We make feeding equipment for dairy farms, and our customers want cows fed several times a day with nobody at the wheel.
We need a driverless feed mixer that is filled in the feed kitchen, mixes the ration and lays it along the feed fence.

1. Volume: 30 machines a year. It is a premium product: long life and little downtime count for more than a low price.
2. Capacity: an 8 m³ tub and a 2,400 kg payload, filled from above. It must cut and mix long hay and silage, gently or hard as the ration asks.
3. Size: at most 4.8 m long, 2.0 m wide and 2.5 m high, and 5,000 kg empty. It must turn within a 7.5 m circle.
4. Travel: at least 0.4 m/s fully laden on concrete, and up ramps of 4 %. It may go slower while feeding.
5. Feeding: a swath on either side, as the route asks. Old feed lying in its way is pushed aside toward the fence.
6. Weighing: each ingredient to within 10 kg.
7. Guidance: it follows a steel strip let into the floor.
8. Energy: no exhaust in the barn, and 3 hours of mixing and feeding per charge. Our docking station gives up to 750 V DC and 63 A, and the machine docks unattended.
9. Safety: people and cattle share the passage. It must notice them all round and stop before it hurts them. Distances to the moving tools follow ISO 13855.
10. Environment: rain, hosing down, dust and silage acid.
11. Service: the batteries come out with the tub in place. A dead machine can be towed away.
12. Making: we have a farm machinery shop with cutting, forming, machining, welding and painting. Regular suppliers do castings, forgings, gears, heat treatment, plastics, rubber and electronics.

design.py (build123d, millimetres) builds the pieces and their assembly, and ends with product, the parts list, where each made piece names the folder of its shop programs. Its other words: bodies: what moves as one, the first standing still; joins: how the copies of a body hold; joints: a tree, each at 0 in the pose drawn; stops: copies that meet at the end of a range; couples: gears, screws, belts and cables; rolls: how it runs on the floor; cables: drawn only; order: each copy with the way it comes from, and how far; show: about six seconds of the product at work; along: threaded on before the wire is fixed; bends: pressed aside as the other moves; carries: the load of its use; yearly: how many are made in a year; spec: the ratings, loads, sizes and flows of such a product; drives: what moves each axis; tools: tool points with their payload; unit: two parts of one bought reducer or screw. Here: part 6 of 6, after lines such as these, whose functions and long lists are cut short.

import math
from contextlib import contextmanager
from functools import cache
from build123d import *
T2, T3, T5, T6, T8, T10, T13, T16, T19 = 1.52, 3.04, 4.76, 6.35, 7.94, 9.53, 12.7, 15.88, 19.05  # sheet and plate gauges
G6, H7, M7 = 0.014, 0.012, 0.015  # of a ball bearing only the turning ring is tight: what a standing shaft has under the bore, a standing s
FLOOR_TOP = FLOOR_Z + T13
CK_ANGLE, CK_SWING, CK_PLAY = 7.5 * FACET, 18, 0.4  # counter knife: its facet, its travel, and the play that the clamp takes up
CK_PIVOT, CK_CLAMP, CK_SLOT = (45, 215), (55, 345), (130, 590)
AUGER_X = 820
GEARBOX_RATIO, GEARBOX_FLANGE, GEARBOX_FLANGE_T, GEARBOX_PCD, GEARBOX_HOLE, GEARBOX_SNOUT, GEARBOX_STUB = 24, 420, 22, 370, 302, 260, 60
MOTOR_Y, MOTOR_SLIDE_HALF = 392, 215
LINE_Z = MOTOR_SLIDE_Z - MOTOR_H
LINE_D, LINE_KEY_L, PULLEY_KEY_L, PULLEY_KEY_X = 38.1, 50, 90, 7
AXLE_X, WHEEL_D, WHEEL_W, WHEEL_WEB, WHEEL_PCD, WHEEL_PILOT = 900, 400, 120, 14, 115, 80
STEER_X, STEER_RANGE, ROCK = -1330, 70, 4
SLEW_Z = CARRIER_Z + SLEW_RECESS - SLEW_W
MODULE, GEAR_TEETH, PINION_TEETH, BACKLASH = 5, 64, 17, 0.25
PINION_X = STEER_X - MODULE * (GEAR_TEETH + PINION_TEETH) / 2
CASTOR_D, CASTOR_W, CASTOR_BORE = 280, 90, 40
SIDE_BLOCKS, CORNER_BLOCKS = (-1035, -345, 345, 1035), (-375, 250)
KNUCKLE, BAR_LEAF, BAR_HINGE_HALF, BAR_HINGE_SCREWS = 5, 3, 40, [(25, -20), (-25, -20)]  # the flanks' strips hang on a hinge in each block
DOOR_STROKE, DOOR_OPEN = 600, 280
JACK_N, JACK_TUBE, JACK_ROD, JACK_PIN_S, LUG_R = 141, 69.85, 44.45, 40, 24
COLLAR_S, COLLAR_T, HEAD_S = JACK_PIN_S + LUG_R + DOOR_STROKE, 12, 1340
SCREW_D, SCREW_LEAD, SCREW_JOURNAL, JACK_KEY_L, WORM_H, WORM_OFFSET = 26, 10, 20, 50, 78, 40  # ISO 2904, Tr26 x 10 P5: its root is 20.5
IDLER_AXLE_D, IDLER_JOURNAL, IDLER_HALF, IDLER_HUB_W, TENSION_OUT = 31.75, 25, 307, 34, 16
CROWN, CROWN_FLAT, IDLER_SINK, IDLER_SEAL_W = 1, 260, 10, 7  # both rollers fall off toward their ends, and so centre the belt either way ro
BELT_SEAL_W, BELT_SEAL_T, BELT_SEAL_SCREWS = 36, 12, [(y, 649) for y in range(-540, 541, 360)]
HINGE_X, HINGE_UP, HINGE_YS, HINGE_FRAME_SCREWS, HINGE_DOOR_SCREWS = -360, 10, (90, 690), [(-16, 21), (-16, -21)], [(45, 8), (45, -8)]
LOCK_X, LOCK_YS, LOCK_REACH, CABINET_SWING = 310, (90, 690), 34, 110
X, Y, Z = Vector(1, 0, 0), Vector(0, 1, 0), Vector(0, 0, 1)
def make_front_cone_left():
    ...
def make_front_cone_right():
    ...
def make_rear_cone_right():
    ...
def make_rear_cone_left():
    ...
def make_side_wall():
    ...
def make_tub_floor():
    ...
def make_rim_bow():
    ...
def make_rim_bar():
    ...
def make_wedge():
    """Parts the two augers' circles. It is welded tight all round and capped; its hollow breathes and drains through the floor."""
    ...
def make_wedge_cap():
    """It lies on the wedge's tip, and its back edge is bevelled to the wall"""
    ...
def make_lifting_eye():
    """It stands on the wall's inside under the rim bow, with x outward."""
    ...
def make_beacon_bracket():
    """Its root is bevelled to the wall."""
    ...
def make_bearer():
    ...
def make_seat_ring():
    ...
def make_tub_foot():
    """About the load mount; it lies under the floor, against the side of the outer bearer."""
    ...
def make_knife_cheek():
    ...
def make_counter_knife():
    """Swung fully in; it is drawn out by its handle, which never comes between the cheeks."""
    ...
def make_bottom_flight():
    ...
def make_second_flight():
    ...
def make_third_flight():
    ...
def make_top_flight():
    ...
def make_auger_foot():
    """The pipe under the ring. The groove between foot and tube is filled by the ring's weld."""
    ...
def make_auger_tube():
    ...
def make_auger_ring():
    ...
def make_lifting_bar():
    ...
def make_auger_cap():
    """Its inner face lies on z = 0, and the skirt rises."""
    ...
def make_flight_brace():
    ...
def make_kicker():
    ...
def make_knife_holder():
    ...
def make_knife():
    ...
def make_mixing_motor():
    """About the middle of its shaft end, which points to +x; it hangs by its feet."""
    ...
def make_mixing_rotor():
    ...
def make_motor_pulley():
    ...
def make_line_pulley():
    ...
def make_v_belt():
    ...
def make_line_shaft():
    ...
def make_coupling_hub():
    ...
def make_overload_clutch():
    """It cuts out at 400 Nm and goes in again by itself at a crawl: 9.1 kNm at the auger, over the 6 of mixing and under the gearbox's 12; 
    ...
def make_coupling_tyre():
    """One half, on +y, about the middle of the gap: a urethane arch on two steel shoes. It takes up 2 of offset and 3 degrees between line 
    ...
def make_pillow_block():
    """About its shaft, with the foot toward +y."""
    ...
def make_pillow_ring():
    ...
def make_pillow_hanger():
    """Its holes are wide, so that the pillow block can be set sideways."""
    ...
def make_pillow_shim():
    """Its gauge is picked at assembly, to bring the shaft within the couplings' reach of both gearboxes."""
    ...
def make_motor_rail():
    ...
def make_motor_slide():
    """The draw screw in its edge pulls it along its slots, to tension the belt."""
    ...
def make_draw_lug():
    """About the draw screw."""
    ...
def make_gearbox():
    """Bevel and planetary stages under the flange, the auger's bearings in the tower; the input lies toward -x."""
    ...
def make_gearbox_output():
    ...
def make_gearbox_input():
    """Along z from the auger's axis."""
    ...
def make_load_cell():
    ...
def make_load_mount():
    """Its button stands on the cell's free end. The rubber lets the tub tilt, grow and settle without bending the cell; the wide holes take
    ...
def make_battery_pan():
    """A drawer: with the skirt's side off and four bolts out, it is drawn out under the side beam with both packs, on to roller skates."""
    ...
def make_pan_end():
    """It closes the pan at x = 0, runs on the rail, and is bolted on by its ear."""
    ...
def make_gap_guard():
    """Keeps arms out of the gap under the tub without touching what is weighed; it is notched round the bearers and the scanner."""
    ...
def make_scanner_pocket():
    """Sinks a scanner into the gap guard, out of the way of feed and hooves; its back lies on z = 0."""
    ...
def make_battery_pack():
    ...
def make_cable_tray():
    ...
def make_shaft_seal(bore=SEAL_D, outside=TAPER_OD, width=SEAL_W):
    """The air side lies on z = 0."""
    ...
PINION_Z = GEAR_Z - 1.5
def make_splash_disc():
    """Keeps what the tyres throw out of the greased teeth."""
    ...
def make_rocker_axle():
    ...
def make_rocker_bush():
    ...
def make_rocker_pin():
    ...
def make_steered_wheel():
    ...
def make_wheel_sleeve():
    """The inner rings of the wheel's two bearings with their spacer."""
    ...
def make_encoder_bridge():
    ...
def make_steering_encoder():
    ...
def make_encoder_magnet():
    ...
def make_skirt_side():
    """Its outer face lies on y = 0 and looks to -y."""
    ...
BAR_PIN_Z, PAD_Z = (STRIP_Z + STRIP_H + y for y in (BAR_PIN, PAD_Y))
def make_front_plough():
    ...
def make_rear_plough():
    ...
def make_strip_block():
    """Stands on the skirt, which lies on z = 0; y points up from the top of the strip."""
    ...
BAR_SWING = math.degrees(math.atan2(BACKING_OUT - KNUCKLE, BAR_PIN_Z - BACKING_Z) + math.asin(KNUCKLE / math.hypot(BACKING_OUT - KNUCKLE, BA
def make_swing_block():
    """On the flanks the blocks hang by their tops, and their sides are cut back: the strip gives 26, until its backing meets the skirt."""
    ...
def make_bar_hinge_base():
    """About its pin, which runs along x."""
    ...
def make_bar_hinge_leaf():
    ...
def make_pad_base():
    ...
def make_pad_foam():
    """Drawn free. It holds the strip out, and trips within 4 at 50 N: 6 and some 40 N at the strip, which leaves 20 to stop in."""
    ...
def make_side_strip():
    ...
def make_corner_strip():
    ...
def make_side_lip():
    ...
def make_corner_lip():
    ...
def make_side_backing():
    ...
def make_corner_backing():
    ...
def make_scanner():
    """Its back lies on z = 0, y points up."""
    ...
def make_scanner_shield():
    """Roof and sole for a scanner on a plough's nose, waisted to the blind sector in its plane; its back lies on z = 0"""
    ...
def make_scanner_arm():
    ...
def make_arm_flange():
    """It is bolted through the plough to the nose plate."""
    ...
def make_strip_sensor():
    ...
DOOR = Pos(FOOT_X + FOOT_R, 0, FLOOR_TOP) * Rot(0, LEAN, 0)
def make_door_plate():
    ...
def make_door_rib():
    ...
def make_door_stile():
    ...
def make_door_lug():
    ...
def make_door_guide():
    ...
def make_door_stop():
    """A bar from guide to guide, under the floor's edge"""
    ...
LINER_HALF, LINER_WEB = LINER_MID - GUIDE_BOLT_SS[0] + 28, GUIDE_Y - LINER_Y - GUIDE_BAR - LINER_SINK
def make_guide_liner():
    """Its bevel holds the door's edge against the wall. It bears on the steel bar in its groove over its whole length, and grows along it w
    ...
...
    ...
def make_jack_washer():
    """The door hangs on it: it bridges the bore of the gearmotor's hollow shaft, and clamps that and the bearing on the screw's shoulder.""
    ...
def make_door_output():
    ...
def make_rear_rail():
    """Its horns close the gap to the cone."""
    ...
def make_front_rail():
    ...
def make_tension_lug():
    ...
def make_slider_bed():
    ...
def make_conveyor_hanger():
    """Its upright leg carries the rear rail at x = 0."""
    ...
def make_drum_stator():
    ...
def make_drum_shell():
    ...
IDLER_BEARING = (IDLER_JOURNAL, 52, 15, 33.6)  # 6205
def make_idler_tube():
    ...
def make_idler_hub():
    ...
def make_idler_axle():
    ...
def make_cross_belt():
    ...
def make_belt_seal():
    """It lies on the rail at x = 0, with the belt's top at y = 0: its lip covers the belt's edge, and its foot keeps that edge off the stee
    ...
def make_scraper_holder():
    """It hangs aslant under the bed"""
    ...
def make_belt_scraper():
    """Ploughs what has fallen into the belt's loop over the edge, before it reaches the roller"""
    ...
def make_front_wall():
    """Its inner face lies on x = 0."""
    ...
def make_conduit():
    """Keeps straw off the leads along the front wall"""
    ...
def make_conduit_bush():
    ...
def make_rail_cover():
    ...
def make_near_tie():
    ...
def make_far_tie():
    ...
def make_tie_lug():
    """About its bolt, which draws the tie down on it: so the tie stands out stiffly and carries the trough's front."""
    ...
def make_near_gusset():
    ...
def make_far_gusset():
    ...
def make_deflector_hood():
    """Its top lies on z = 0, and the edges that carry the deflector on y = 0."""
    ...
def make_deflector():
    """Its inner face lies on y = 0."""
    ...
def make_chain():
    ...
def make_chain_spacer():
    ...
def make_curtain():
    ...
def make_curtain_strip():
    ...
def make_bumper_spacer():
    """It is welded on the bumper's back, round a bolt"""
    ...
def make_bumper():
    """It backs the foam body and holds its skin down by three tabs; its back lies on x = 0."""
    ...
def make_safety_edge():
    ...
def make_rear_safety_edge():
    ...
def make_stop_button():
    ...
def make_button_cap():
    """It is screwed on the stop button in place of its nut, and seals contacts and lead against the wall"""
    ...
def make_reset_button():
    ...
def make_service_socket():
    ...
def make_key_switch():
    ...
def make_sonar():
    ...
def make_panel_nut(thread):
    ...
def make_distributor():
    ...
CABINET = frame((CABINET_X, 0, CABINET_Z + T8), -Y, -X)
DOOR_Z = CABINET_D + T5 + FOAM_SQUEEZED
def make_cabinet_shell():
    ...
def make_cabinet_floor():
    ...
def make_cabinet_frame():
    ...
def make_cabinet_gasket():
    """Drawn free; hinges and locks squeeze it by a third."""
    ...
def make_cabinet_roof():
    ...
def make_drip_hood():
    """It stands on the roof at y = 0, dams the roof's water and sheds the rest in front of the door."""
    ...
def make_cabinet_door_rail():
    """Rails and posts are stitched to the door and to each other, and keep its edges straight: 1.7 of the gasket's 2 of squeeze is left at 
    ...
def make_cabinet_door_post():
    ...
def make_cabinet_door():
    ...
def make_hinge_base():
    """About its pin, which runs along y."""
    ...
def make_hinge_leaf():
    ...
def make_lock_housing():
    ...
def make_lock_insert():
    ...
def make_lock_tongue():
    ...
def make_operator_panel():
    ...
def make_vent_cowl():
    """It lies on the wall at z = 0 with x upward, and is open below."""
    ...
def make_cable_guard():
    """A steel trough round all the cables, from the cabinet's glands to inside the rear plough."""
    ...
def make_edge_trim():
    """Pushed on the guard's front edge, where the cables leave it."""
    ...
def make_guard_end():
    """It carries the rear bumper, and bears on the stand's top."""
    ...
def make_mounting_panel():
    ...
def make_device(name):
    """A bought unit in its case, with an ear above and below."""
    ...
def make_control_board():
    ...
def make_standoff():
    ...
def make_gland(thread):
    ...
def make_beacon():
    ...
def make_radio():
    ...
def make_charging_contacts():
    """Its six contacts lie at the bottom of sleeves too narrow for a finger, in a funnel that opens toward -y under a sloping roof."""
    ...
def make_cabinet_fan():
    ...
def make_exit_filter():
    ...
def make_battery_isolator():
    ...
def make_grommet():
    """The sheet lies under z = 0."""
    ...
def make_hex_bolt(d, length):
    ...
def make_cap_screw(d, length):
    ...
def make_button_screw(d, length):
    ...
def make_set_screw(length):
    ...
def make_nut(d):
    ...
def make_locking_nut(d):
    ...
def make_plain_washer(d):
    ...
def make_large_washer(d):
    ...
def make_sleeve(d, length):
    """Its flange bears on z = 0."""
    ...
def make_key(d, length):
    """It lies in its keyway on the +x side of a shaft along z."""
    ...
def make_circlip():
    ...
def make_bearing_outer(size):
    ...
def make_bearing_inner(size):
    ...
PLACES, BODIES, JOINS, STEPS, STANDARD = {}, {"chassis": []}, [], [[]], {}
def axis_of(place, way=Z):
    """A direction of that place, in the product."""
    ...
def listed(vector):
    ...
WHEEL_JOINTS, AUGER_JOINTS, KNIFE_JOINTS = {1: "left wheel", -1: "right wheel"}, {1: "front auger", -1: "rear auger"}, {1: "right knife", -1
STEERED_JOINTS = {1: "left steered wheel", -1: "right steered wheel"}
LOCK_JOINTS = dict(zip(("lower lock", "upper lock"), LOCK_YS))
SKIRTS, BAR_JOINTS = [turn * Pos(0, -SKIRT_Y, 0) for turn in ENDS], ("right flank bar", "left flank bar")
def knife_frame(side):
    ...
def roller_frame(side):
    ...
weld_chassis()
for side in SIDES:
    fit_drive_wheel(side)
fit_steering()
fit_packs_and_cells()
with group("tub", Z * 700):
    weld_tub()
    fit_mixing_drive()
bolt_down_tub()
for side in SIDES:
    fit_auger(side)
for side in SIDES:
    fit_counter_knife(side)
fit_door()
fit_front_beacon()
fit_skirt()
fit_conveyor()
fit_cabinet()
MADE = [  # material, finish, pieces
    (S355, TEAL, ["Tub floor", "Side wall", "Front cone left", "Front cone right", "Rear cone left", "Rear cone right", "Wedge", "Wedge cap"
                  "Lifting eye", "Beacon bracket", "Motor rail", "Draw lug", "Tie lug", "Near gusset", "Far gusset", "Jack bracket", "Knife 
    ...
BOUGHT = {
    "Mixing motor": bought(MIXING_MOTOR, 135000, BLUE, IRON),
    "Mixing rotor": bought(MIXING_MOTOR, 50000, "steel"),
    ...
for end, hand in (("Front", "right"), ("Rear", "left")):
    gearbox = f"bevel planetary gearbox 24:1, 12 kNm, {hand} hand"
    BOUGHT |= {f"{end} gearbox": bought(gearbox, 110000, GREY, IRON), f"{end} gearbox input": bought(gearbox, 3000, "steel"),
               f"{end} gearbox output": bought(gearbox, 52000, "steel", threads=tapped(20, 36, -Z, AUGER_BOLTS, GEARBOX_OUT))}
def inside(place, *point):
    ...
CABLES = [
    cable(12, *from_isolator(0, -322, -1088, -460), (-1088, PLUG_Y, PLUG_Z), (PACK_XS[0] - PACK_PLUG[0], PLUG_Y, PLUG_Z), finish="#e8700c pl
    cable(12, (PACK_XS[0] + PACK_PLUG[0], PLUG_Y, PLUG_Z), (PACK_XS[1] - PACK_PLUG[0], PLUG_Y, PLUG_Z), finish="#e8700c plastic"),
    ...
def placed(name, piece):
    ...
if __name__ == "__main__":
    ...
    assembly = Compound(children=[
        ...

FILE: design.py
        *placed("Splash disc", make_splash_disc()),  # Splash disc
        *placed("Rocker axle", make_rocker_axle()),  # Rocker axle
        *placed("Rocker bush", make_rocker_bush()),  # Rocker bush
        *placed("Rocker pin", make_rocker_pin()),  # Rocker pin
        *placed("Steered wheel", make_steered_wheel()),  # Steered wheel
        *placed("Wheel sleeve", make_wheel_sleeve()),  # Wheel sleeve
        *placed("Washer M16", make_large_washer(16)),  # Washer M16
        *placed("Encoder magnet", make_encoder_magnet()),  # Encoder magnet
        *placed("Encoder bridge", make_encoder_bridge()),  # Encoder bridge
        *placed("Steering encoder", make_steering_encoder()),  # Steering encoder
        *placed("Battery pan", make_battery_pan()),  # Battery pan
        *placed("Pan end", make_pan_end()),  # Pan end
        *placed("Battery pack", make_battery_pack()),  # Battery pack
        *placed("Cable tray", make_cable_tray()),  # Cable tray
        *placed("Grommet", make_grommet()),  # Grommet
        *placed("Load cell", make_load_cell()),  # Load cell
        *placed("Load mount", make_load_mount()),  # Load mount
        *placed("Tub floor", make_tub_floor()),  # Tub floor
        *placed("Side wall", make_side_wall()),  # Side wall
        *placed("Front cone left", make_front_cone_left()),  # Front cone left
        *placed("Front cone right", make_front_cone_right()),  # Front cone right
        *placed("Wedge", make_wedge()),  # Wedge
        *placed("Wedge cap", make_wedge_cap()),  # Wedge cap
        *placed("Lifting eye", make_lifting_eye()),  # Lifting eye
        *placed("Beacon bracket", make_beacon_bracket()),  # Beacon bracket
        *placed("Rim bow", make_rim_bow()),  # Rim bow
        *placed("Rim bar", make_rim_bar()),  # Rim bar
        *placed("Rear cone right", make_rear_cone_right()),  # Rear cone right
        *placed("Rear cone left", make_rear_cone_left()),  # Rear cone left
        *placed("Bearer", make_bearer()),  # Bearer
        *placed("Seat ring", make_seat_ring()),  # Seat ring
        *placed("Pillow hanger", make_pillow_hanger()),  # Pillow hanger
        *placed("Tub foot", make_tub_foot()),  # Tub foot
        *placed("Motor rail", make_motor_rail()),  # Motor rail
        *placed("Draw lug", make_draw_lug()),  # Draw lug
        *placed("Conveyor hanger", make_conveyor_hanger()),  # Conveyor hanger
        *placed("Tie lug", make_tie_lug()),  # Tie lug
        *placed("Near gusset", make_near_gusset()),  # Near gusset
        *placed("Far gusset", make_far_gusset()),  # Far gusset
        *placed("Jack bracket", make_jack_bracket()),  # Jack bracket
        *placed("Door guide", make_door_guide()),  # Door guide
        *placed("Knife cheek", make_knife_cheek()),  # Knife cheek
        *placed("Door stop", make_door_stop()),  # Door stop
        *placed("Line shaft", make_line_shaft()),  # Line shaft
        *placed("Pulley key", make_key(LINE_D, PULLEY_KEY_L)),  # Pulley key
        *placed("Line pulley", make_line_pulley()),  # Line pulley
        *placed("V-belt", make_v_belt()),  # V-belt
        *placed("Pillow block", make_pillow_block()),  # Pillow block
        *placed("Pillow ring", make_pillow_ring()),  # Pillow ring
        *placed("Line key", make_key(LINE_D, LINE_KEY_L)),  # Line key
        *placed("Coupling hub", make_coupling_hub()),  # Coupling hub
        *placed("Overload clutch", make_overload_clutch()),  # Overload clutch
        *placed("Coupling tyre", make_coupling_tyre()),  # Coupling tyre
        *placed("Pillow shim", make_pillow_shim()),  # Pillow shim
        *placed("Mixing motor", make_mixing_motor()),  # Mixing motor
        *placed("Mixing rotor", make_mixing_rotor()),  # Mixing rotor
        *placed("Motor pulley", make_motor_pulley()),  # Motor pulley
        *placed("Motor slide", make_motor_slide()),  # Motor slide
        *placed("Front gearbox", make_gearbox()),  # Front gearbox
        *placed("Front gearbox input", make_gearbox_input()),  # Front gearbox input
        *placed("Front gearbox output", make_gearbox_output()),  # Front gearbox output
        *placed("Rear gearbox", make_gearbox()),  # Rear gearbox
        *placed("Rear gearbox input", make_gearbox_input()),  # Rear gearbox input
        *placed("Rear gearbox output", make_gearbox_output()),  # Rear gearbox output
        *placed("Auger tube", make_auger_tube()),  # Auger tube
        *placed("Auger foot", make_auger_foot()),  # Auger foot
        *placed("Auger ring", make_auger_ring()),  # Auger ring
        *placed("Lifting bar", make_lifting_bar()),  # Lifting bar
        *placed("Bottom flight", make_bottom_flight()),  # Bottom flight
        *placed("Second flight", make_second_flight()),  # Second flight
        *placed("Third flight", make_third_flight()),  # Third flight
        *placed("Top flight", make_top_flight()),  # Top flight
        *placed("Flight brace", make_flight_brace()),  # Flight brace
        *placed("Kicker", make_kicker()),  # Kicker

        *placed("Knife holder", make_knife_holder()),  # Knife holder
        *placed("Knife", make_knife()),  # Knife
        *placed("Auger cap", make_auger_cap()),  # Auger cap
        *placed("Counter knife", make_counter_knife()),  # Counter knife
        *placed("Door plate", make_door_plate()),  # Door plate
        *placed("Door stile", make_door_stile()),  # Door stile
        *placed("Door rib", make_door_rib()),  # Door rib
        *placed("Door lug", make_door_lug()),  # Door lug
        *placed("Guide liner", make_guide_liner()),  # Guide liner
        *placed("Guide bar", make_guide_bar()),  # Guide bar
        *placed("Sleeve M6", make_sleeve(6, LINER_WEB)),  # Sleeve M6
        *placed("Door switch", make_door_switch()),  # Door switch
        *placed("Jack head", make_jack_head()),  # Jack head
        *placed("Jack tube", make_jack_tube()),  # Jack tube
        *placed("Jack flange", make_jack_flange()),  # Jack flange
        *placed("Jack bearing outer", make_bearing_outer(JACK_BEARING)),  # Jack bearing outer
        *placed("Jack bearing inner", make_bearing_inner(JACK_BEARING)),  # Jack bearing inner
        *placed("Jack screw", make_jack_screw()),  # Jack screw
        *placed("Jack nut", make_jack_nut()),  # Jack nut
        *placed("Jack rod", make_jack_rod()),  # Jack rod
        *placed("Jack collar", make_jack_collar()),  # Jack collar
        *placed("Jack key", make_key(SCREW_JOURNAL, JACK_KEY_L)),  # Jack key
        *placed("Door gearmotor", make_door_gearmotor()),  # Door gearmotor
        *placed("Door output", make_door_output()),  # Door output
        *placed("Jack washer", make_jack_washer()),  # Jack washer
        *placed("Washer M8", make_large_washer(8)),  # Washer M8
        *placed("Front plough", make_front_plough()),  # Front plough
        *placed("Strip block", make_strip_block()),  # Strip block
        *placed("Corner strip", make_corner_strip()),  # Corner strip
        *placed("Corner lip", make_corner_lip()),  # Corner lip
        *placed("Corner backing", make_corner_backing()),  # Corner backing
        *placed("Scanner", make_scanner()),  # Scanner
        *placed("Scanner shield", make_scanner_shield()),  # Scanner shield
        *placed("Scanner arm", make_scanner_arm()),  # Scanner arm
        *placed("Arm flange", make_arm_flange()),  # Arm flange
        *placed("Strip sensor", make_strip_sensor()),  # Strip sensor
        *placed("Rear plough", make_rear_plough()),  # Rear plough
        *placed("Gap guard", make_gap_guard()),  # Gap guard
        *placed("Scanner pocket", make_scanner_pocket()),  # Scanner pocket
        *placed("Skirt side", make_skirt_side()),  # Skirt side
        *placed("Swing block", make_swing_block()),  # Swing block
        *placed("Bar hinge base", make_bar_hinge_base()),  # Bar hinge base
        *placed("Bar hinge leaf", make_bar_hinge_leaf()),  # Bar hinge leaf
        *placed("Pad base", make_pad_base()),  # Pad base
        *placed("Pad foam", make_pad_foam()),  # Pad foam
        *placed("Side strip", make_side_strip()),  # Side strip
        *placed("Side lip", make_side_lip()),  # Side lip
        *placed("Side backing", make_side_backing()),  # Side backing
        *placed("Slider bed", make_slider_bed()),  # Slider bed
        *placed("Scraper holder", make_scraper_holder()),  # Scraper holder
        *placed("Belt scraper", make_belt_scraper()),  # Belt scraper
        *placed("Drum stator", make_drum_stator()),  # Drum stator
        *placed("Drum shell", make_drum_shell()),  # Drum shell
        *placed("Idler tube", make_idler_tube()),  # Idler tube
        *placed("Idler axle", make_idler_axle()),  # Idler axle
        *placed("Idler hub", make_idler_hub()),  # Idler hub
        *placed("Idler bearing outer", make_bearing_outer(IDLER_BEARING)),  # Idler bearing outer
        *placed("Idler bearing inner", make_bearing_inner(IDLER_BEARING)),  # Idler bearing inner
        *placed("Circlip", make_circlip()),  # Circlip
        *placed("Idler seal", make_shaft_seal(IDLER_JOURNAL - G6, IDLER_BEARING[1], IDLER_SEAL_W)),  # Idler seal
        *placed("Cross belt", make_cross_belt()),  # Cross belt
        *placed("Rear rail", make_rear_rail()),  # Rear rail
        *placed("Tension lug", make_tension_lug()),  # Tension lug
        *placed("Front rail", make_front_rail()),  # Front rail
        *placed("Belt seal", make_belt_seal()),  # Belt seal
        *placed("Sleeve M8", make_sleeve(8, BELT_SEAL_T)),  # Sleeve M8
        *placed("Distributor", make_distributor()),  # Distributor
        *placed("Front wall", make_front_wall()),  # Front wall
        *placed("Near tie", make_near_tie()),  # Near tie
        *placed("Far tie", make_far_tie()),  # Far tie
        *placed("Conduit", make_conduit()),  # Conduit
        *placed("Conduit bush", make_conduit_bush()),  # Conduit bush
        *placed("Stop button", make_stop_button()),  # Stop button
        *placed("Button cap", make_button_cap()),  # Button cap
        *placed("Panel nut M22", make_panel_nut(22)),  # Panel nut M22
        *placed("Sonar", make_sonar()),  # Sonar
        *placed("Panel nut M30", make_panel_nut(30)),  # Panel nut M30
        *placed("Deflector hood", make_deflector_hood()),  # Deflector hood
        *placed("Deflector", make_deflector()),  # Deflector
        *placed("Chain spacer", make_chain_spacer()),  # Chain spacer
        *placed("Chain", make_chain()),  # Chain
        *placed("Rail cover", make_rail_cover()),  # Rail cover
        *placed("Bumper", make_bumper()),  # Bumper
        *placed("Bumper spacer", make_bumper_spacer()),  # Bumper spacer
        *placed("Safety edge", make_safety_edge()),  # Safety edge
        *placed("Curtain", make_curtain()),  # Curtain
        *placed("Curtain strip", make_curtain_strip()),  # Curtain strip
        *placed("Cabinet shell", make_cabinet_shell()),  # Cabinet shell
        *placed("Mounting panel", make_mounting_panel()),  # Mounting panel
        *placed("Cabinet floor", make_cabinet_floor()),  # Cabinet floor
        *placed("Cabinet roof", make_cabinet_roof()),  # Cabinet roof
        *placed("Cabinet frame", make_cabinet_frame()),  # Cabinet frame
        *placed("Drip hood", make_drip_hood()),  # Drip hood
        *placed("Cabinet fan", make_cabinet_fan()),  # Cabinet fan
        *placed("Exit filter", make_exit_filter()),  # Exit filter
        *placed("Vent cowl", make_vent_cowl()),  # Vent cowl
        *placed("Battery isolator", make_battery_isolator()),  # Battery isolator
        *placed("Beacon", make_beacon()),  # Beacon
        *placed("Radio", make_radio()),  # Radio
        *placed("Charging contacts", make_charging_contacts()),  # Charging contacts
        *placed("Mixer inverter", make_device("Mixer inverter")),  # Mixer inverter
        *placed("Travel inverter", make_device("Travel inverter")),  # Travel inverter
        *placed("Axis inverter", make_device("Axis inverter")),  # Axis inverter
        *placed("Main contactor", make_device("Main contactor")),  # Main contactor
        *placed("Charge contactor", make_device("Charge contactor")),  # Charge contactor
        *placed("Branch fuses", make_device("Branch fuses")),  # Branch fuses
        *placed("Buffer battery", make_device("Buffer battery")),  # Buffer battery
        *placed("Insulation monitor", make_device("Insulation monitor")),  # Insulation monitor
        *placed("Safety controller", make_device("Safety controller")),  # Safety controller
        *placed("Converter", make_device("Converter")),  # Converter
        *placed("Terminal strip", make_device("Terminal strip")),  # Terminal strip
        *placed("Standoff", make_standoff()),  # Standoff
        *placed("Control board", make_control_board()),  # Control board
        *placed("Gland M32", make_gland(32)),  # Gland M32
        *placed("Gland M20", make_gland(20)),  # Gland M20
        *placed("Gland M16", make_gland(16)),  # Gland M16
        *placed("Cabinet gasket", make_cabinet_gasket()),  # Cabinet gasket
        *placed("Cabinet door", make_cabinet_door()),  # Cabinet door
        *placed("Cabinet door rail", make_cabinet_door_rail()),  # Cabinet door rail
        *placed("Cabinet door post", make_cabinet_door_post()),  # Cabinet door post
        *placed("Service socket", make_service_socket()),  # Service socket
        *placed("Reset button", make_reset_button()),  # Reset button
        *placed("Key switch", make_key_switch()),  # Key switch
        *placed("Operator panel", make_operator_panel()),  # Operator panel
        *placed("Hinge base", make_hinge_base()),  # Hinge base
        *placed("Hinge leaf", make_hinge_leaf()),  # Hinge leaf
        *placed("Lock housing", make_lock_housing()),  # Lock housing
        *placed("Lock insert", make_lock_insert()),  # Lock insert
        *placed("Lock tongue", make_lock_tongue()),  # Lock tongue
        *placed("Cable guard", make_cable_guard()),  # Cable guard
        *placed("Guard end", make_guard_end()),  # Guard end
        *placed("Edge trim", make_edge_trim()),  # Edge trim
        *placed("Rear safety edge", make_rear_safety_edge()),  # Rear safety edge
        *placed("Button screw M5x8", make_button_screw(5, 8)),  # Button screw M5x8
        *placed("Button screw M5x10", make_button_screw(5, 10)),  # Button screw M5x10
        *placed("Button screw M5x12", make_button_screw(5, 12)),  # Button screw M5x12
        *placed("Button screw M5x16", make_button_screw(5, 16)),  # Button screw M5x16
        *placed("Button screw M6x12", make_button_screw(6, 12)),  # Button screw M6x12
        *placed("Button screw M6x16", make_button_screw(6, 16)),  # Button screw M6x16
        *placed("Button screw M6x20", make_button_screw(6, 20)),  # Button screw M6x20
        *placed("Button screw M8x12", make_button_screw(8, 12)),  # Button screw M8x12
        *placed("Button screw M8x16", make_button_screw(8, 16)),  # Button screw M8x16
        *placed("Button screw M8x20", make_button_screw(8, 20)),  # Button screw M8x20
        *placed("Cap screw M3x6", make_cap_screw(3, 6)),  # Cap screw M3x6
        *placed("Cap screw M3x16", make_cap_screw(3, 16)),  # Cap screw M3x16
        *placed("Cap screw M4x8", make_cap_screw(4, 8)),  # Cap screw M4x8
        *placed("Cap screw M4x12", make_cap_screw(4, 12)),  # Cap screw M4x12
        *placed("Cap screw M4x16", make_cap_screw(4, 16)),  # Cap screw M4x16
        *placed("Cap screw M4x30", make_cap_screw(4, 30)),  # Cap screw M4x30
        *placed("Cap screw M5x8", make_cap_screw(5, 8)),  # Cap screw M5x8
        *placed("Cap screw M5x12", make_cap_screw(5, 12)),  # Cap screw M5x12
        *placed("Cap screw M5x16", make_cap_screw(5, 16)),  # Cap screw M5x16
        *placed("Cap screw M6x8", make_cap_screw(6, 8)),  # Cap screw M6x8
        *placed("Cap screw M6x12", make_cap_screw(6, 12)),  # Cap screw M6x12
        *placed("Cap screw M6x35", make_cap_screw(6, 35)),  # Cap screw M6x35
        *placed("Cap screw M10x40", make_cap_screw(10, 40)),  # Cap screw M10x40
        *placed("Cap screw M12x30", make_cap_screw(12, 30)),  # Cap screw M12x30
        *placed("Hex bolt M5x30", make_hex_bolt(5, 30)),  # Hex bolt M5x30
        *placed("Hex bolt M8x12", make_hex_bolt(8, 12)),  # Hex bolt M8x12
        *placed("Hex bolt M8x16", make_hex_bolt(8, 16)),  # Hex bolt M8x16
        *placed("Hex bolt M8x20", make_hex_bolt(8, 20)),  # Hex bolt M8x20
        *placed("Hex bolt M8x25", make_hex_bolt(8, 25)),  # Hex bolt M8x25
        *placed("Hex bolt M8x30", make_hex_bolt(8, 30)),  # Hex bolt M8x30
        *placed("Hex bolt M8x55", make_hex_bolt(8, 55)),  # Hex bolt M8x55
        *placed("Hex bolt M8x60", make_hex_bolt(8, 60)),  # Hex bolt M8x60
        *placed("Hex bolt M10x25", make_hex_bolt(10, 25)),  # Hex bolt M10x25
        *placed("Hex bolt M10x50", make_hex_bolt(10, 50)),  # Hex bolt M10x50
        *placed("Hex bolt M10x60", make_hex_bolt(10, 60)),  # Hex bolt M10x60
        *placed("Hex bolt M10x110", make_hex_bolt(10, 110)),  # Hex bolt M10x110
        *placed("Hex bolt M12x20", make_hex_bolt(12, 20)),  # Hex bolt M12x20
        *placed("Hex bolt M12x25", make_hex_bolt(12, 25)),  # Hex bolt M12x25
        *placed("Hex bolt M12x35", make_hex_bolt(12, 35)),  # Hex bolt M12x35
        *placed("Hex bolt M12x40", make_hex_bolt(12, 40)),  # Hex bolt M12x40
        *placed("Hex bolt M12x55", make_hex_bolt(12, 55)),  # Hex bolt M12x55
        *placed("Hex bolt M14x55", make_hex_bolt(14, 55)),  # Hex bolt M14x55
        *placed("Hex bolt M16x25", make_hex_bolt(16, 25)),  # Hex bolt M16x25
        *placed("Hex bolt M16x30", make_hex_bolt(16, 30)),  # Hex bolt M16x30
        *placed("Hex bolt M16x40", make_hex_bolt(16, 40)),  # Hex bolt M16x40
        *placed("Hex bolt M16x55", make_hex_bolt(16, 55)),  # Hex bolt M16x55
        *placed("Hex bolt M16x90", make_hex_bolt(16, 90)),  # Hex bolt M16x90
        *placed("Hex bolt M20x45", make_hex_bolt(20, 45)),  # Hex bolt M20x45
        *placed("Locking nut M5", make_locking_nut(5)),  # Locking nut M5
        *placed("Locking nut M8", make_locking_nut(8)),  # Locking nut M8
        *placed("Locking nut M12", make_locking_nut(12)),  # Locking nut M12
        *placed("Locking nut M14", make_locking_nut(14)),  # Locking nut M14
        *placed("Locking nut M16", make_locking_nut(16)),  # Locking nut M16
        *placed("Nut M10", make_nut(10)),  # Nut M10
        *placed("Plain washer M14", make_plain_washer(14)),  # Plain washer M14
        *placed("Plain washer M16", make_plain_washer(16)),  # Plain washer M16
        *placed("Set screw M8x8", make_set_screw(8)),  # Set screw M8x8
        *placed("Set screw M8x16", make_set_screw(16)),  # Set screw M8x16
        *placed("Set screw M8x20", make_set_screw(20)),  # Set screw M8x20
    ])


def hinge(name, at, axis, on="chassis", **more):
    return {"name": name, "type": "hinge", "on": on, "moves": name, "at": listed(at), "axis": listed(axis), **more}


def drive(joint, by, rated, peak, speed, brake):
    return {"joint": joint, "by": by, "rated": rated, "peak": peak, "speed": speed, "brake": brake}


product = {
    "name": "Driverless twin-auger feed mixer, 8 m3",
    "yearly": 30,
    "pieces": {
        **{name: {"folder": name.lower().replace(" ", "_"), "material": material, "finish": finish} for material, finish, names in MADE for name in names},
        **BOUGHT,
        **{name: {"bought": standard} for name, standard in STANDARD.items()},
    },
    "bodies": BODIES,
    "joins": JOINS,
    "joints": [
        *[hinge(name, (AXLE_X, 0, WHEEL_D / 2), Y) for name in WHEEL_JOINTS.values()],
        hinge("steer", (STEER_X, 0, SLEW_Z), Z, range=[-STEER_RANGE, STEER_RANGE]),
        hinge("pinion", (PINION_X, 0, PINION_Z), Z),
        hinge("rocker", (STEER_X, 0, CASTOR_D / 2), X, "steer", range=[-ROCK, ROCK], holds_by="load"),  # nothing holds it: an uneven floor sets its angle, and both wheels stay loaded
        *[hinge(name, (STEER_X, 0, CASTOR_D / 2), Y, "rocker") for name in STEERED_JOINTS.values()],
        *[hinge(name, (end * AUGER_X, 0, FLOOR_TOP), -Z) for end, name in AUGER_JOINTS.items()],
        hinge("line shaft", (0, 0, LINE_Z), X),
        hinge("mixing rotor", (0, MOTOR_Y, LINE_Z), X),
        *[hinge(name, inside(knife_frame(s), *CK_PIVOT), axis_of(knife_frame(s)), range=[-CK_SWING, 0], holds_by=[f"Knife cheek-{2 - s}", BODIES[name][0]]) for s, name in KNIFE_JOINTS.items()],
        {"name": "door", "type": "slide", "on": "chassis", "moves": "door", "at": listed(DOOR.position), "axis": listed(axis_of(DOOR)), "range": [-DOOR_OPEN, DOOR_STROKE - DOOR_OPEN]},
        hinge("jack screw", inside(DOOR, JACK_N, 0, HEAD_S), axis_of(DOOR)),
        hinge("belt drum", roller_frame(1).position, X),
        hinge("idler", roller_frame(-1).position, X),
        *[hinge(name, inside(skirt, 0, -KNUCKLE, BAR_PIN_Z), axis_of(skirt, X), range=[0, BAR_SWING], holds_by=[f"Pad foam-{4 * k + 1}", f"Swing block-{4 * k + 1}"]) for k, (name, skirt) in enumerate(zip(BAR_JOINTS, SKIRTS))],
        hinge("cabinet door", inside(CABINET, HINGE_X, 0, DOOR_Z + T3 + HINGE_UP), -Z, range=[0, CABINET_SWING], after=dict.fromkeys(LOCK_JOINTS, 90), holds_by="hand"),
        *[hinge(name, inside(CABINET, LOCK_X, y, DOOR_Z), -X, "cabinet door", range=[0, 90], holds_by=[f"Lock tongue-{k}", "Cabinet frame-1"]) for k, (name, y) in enumerate(LOCK_JOINTS.items(), 1)],
    ],
    "stops": [
        {"joint": "door", "at": -DOOR_OPEN, "between": ["Door stile-1", "Door stop-1"]},
        {"joint": "door", "at": DOOR_STROKE - DOOR_OPEN, "between": ["Door lug-1", "Jack collar-1"]},
        {"joint": "rocker", "at": ROCK, "between": ["Rocker axle-1", "Fork web-1"]},
        {"joint": "rocker", "at": -ROCK, "between": ["Rocker axle-1", "Fork web-2"]},
        *[{"joint": name, "at": at, "between": [BODIES[name][0], f"Hex bolt M12x40-{3 - s}"]} for s, name in KNIFE_JOINTS.items() for at in (-CK_SWING, 0)],
        {"joint": "cabinet door", "at": CABINET_SWING, "between": ["Hinge leaf-1", "Hinge base-1"]},
        *[{"joint": name, "at": at, "between": [piece, f"Skirt side-{k + 1}"]} for k, name in enumerate(BAR_JOINTS) for at, piece in ((0, f"Swing block-{4 * k + 1}"), (BAR_SWING, f"Side backing-{k + 1}"))],
    ],
    "bends": [[f"Pad foam-{k}", f"Swing block-{k}"] for k in range(1, 2 * len(SIDE_BLOCKS) + 1)],
    "couples": [
        {"follows": "pinion", "drive": "steer", "ratio": -GEAR_TEETH / PINION_TEETH, "between": ["Steering pinion-1", "Steering gear-1"]},
        {"follows": "line shaft", "drive": "front auger", "ratio": GEARBOX_RATIO, "between": ["Front gearbox input-1", "Front gearbox output-1"], "unit": True},
        {"follows": "rear auger", "drive": "line shaft", "ratio": 1 / GEARBOX_RATIO, "between": ["Rear gearbox output-1", "Rear gearbox input-1"], "unit": True},
        {"follows": "mixing rotor", "drive": "line shaft", "between": ["Motor pulley-1", "Line pulley-1"], "belt": "V-belt-1"},
        {"follows": "jack screw", "drive": "door", "ratio": -360 / SCREW_LEAD, "between": ["Jack screw-1", "Jack nut-1"], "unit": True},
        {"follows": "idler", "drive": "belt drum", "between": ["Idler tube-1", "Drum shell-1"], "belt": "Cross belt-1"},
    ],
    "rolls": {"along": [1, 0, 0], "wheels": [[name, BODIES[name][-7]] for name in WHEEL_JOINTS.values()] + [[name, BODIES[name][0]] for name in STEERED_JOINTS.values()]},
    "drives": [
        *[drive(name, [f"Travel gearmotor-{k}", f"Travel output-{k}"], 550, 1100, 137, True) for k, name in enumerate(WHEEL_JOINTS.values(), 1)],
        drive("steer", ["Steering gearmotor-1", "Steering output-1"], 600, 900, 20, False),
        drive("front auger", ["Mixing motor-1", "Mixing rotor-1"], 4000, 6000, 147, False),  # the rear auger gets as much again; above 50 Hz the inverter takes both to 45 rpm at the same power
        drive("door", ["Door gearmotor-1", "Door output-1"], 2700, 5400, 46, True),
        drive("belt drum", ["Drum stator-1", "Drum shell-1"], 50, 75, 820, False),
    ],
    "tools": [{"on": "Tub floor-1", "at": [0, 0, 1300], "payload_kg": 2400}],
    "carries": [{"on": ["Tub floor-1"], "newtons": 23500}],
    "cables": CABLES,
    "order": STEPS[0],
    "show": [
        {"move": {"door": -DOOR_OPEN, "front auger": 180}, "seconds": 1.2, "steady": True},
        {"move": {"steer": 40, "front auger": 300}, "seconds": 0.8, "steady": True},
        {"move": {"steer": 0, "front auger": 420}, "seconds": 0.8, "steady": True},
        {"move": {"door": DOOR_STROKE - DOOR_OPEN, "front auger": 660, "belt drum": 1300, "roll": 600}, "seconds": 1.6, "steady": True},
        {"move": {"front auger": 900, "belt drum": 2600, "roll": 1400}, "seconds": 1.6, "steady": True},
    ],
    "spec": {
        "grams": 4500000,
        "volts": 565,
        "watts": 28000,
        "loads": [{"in": "Cabinet door-1", "bar": 0.002}],  # the fan's pressure
        "run_hours": 3,  # nine tenths of 48 kWh, at the 14 kW that a round of mixing and feeding draws on average
    },
}
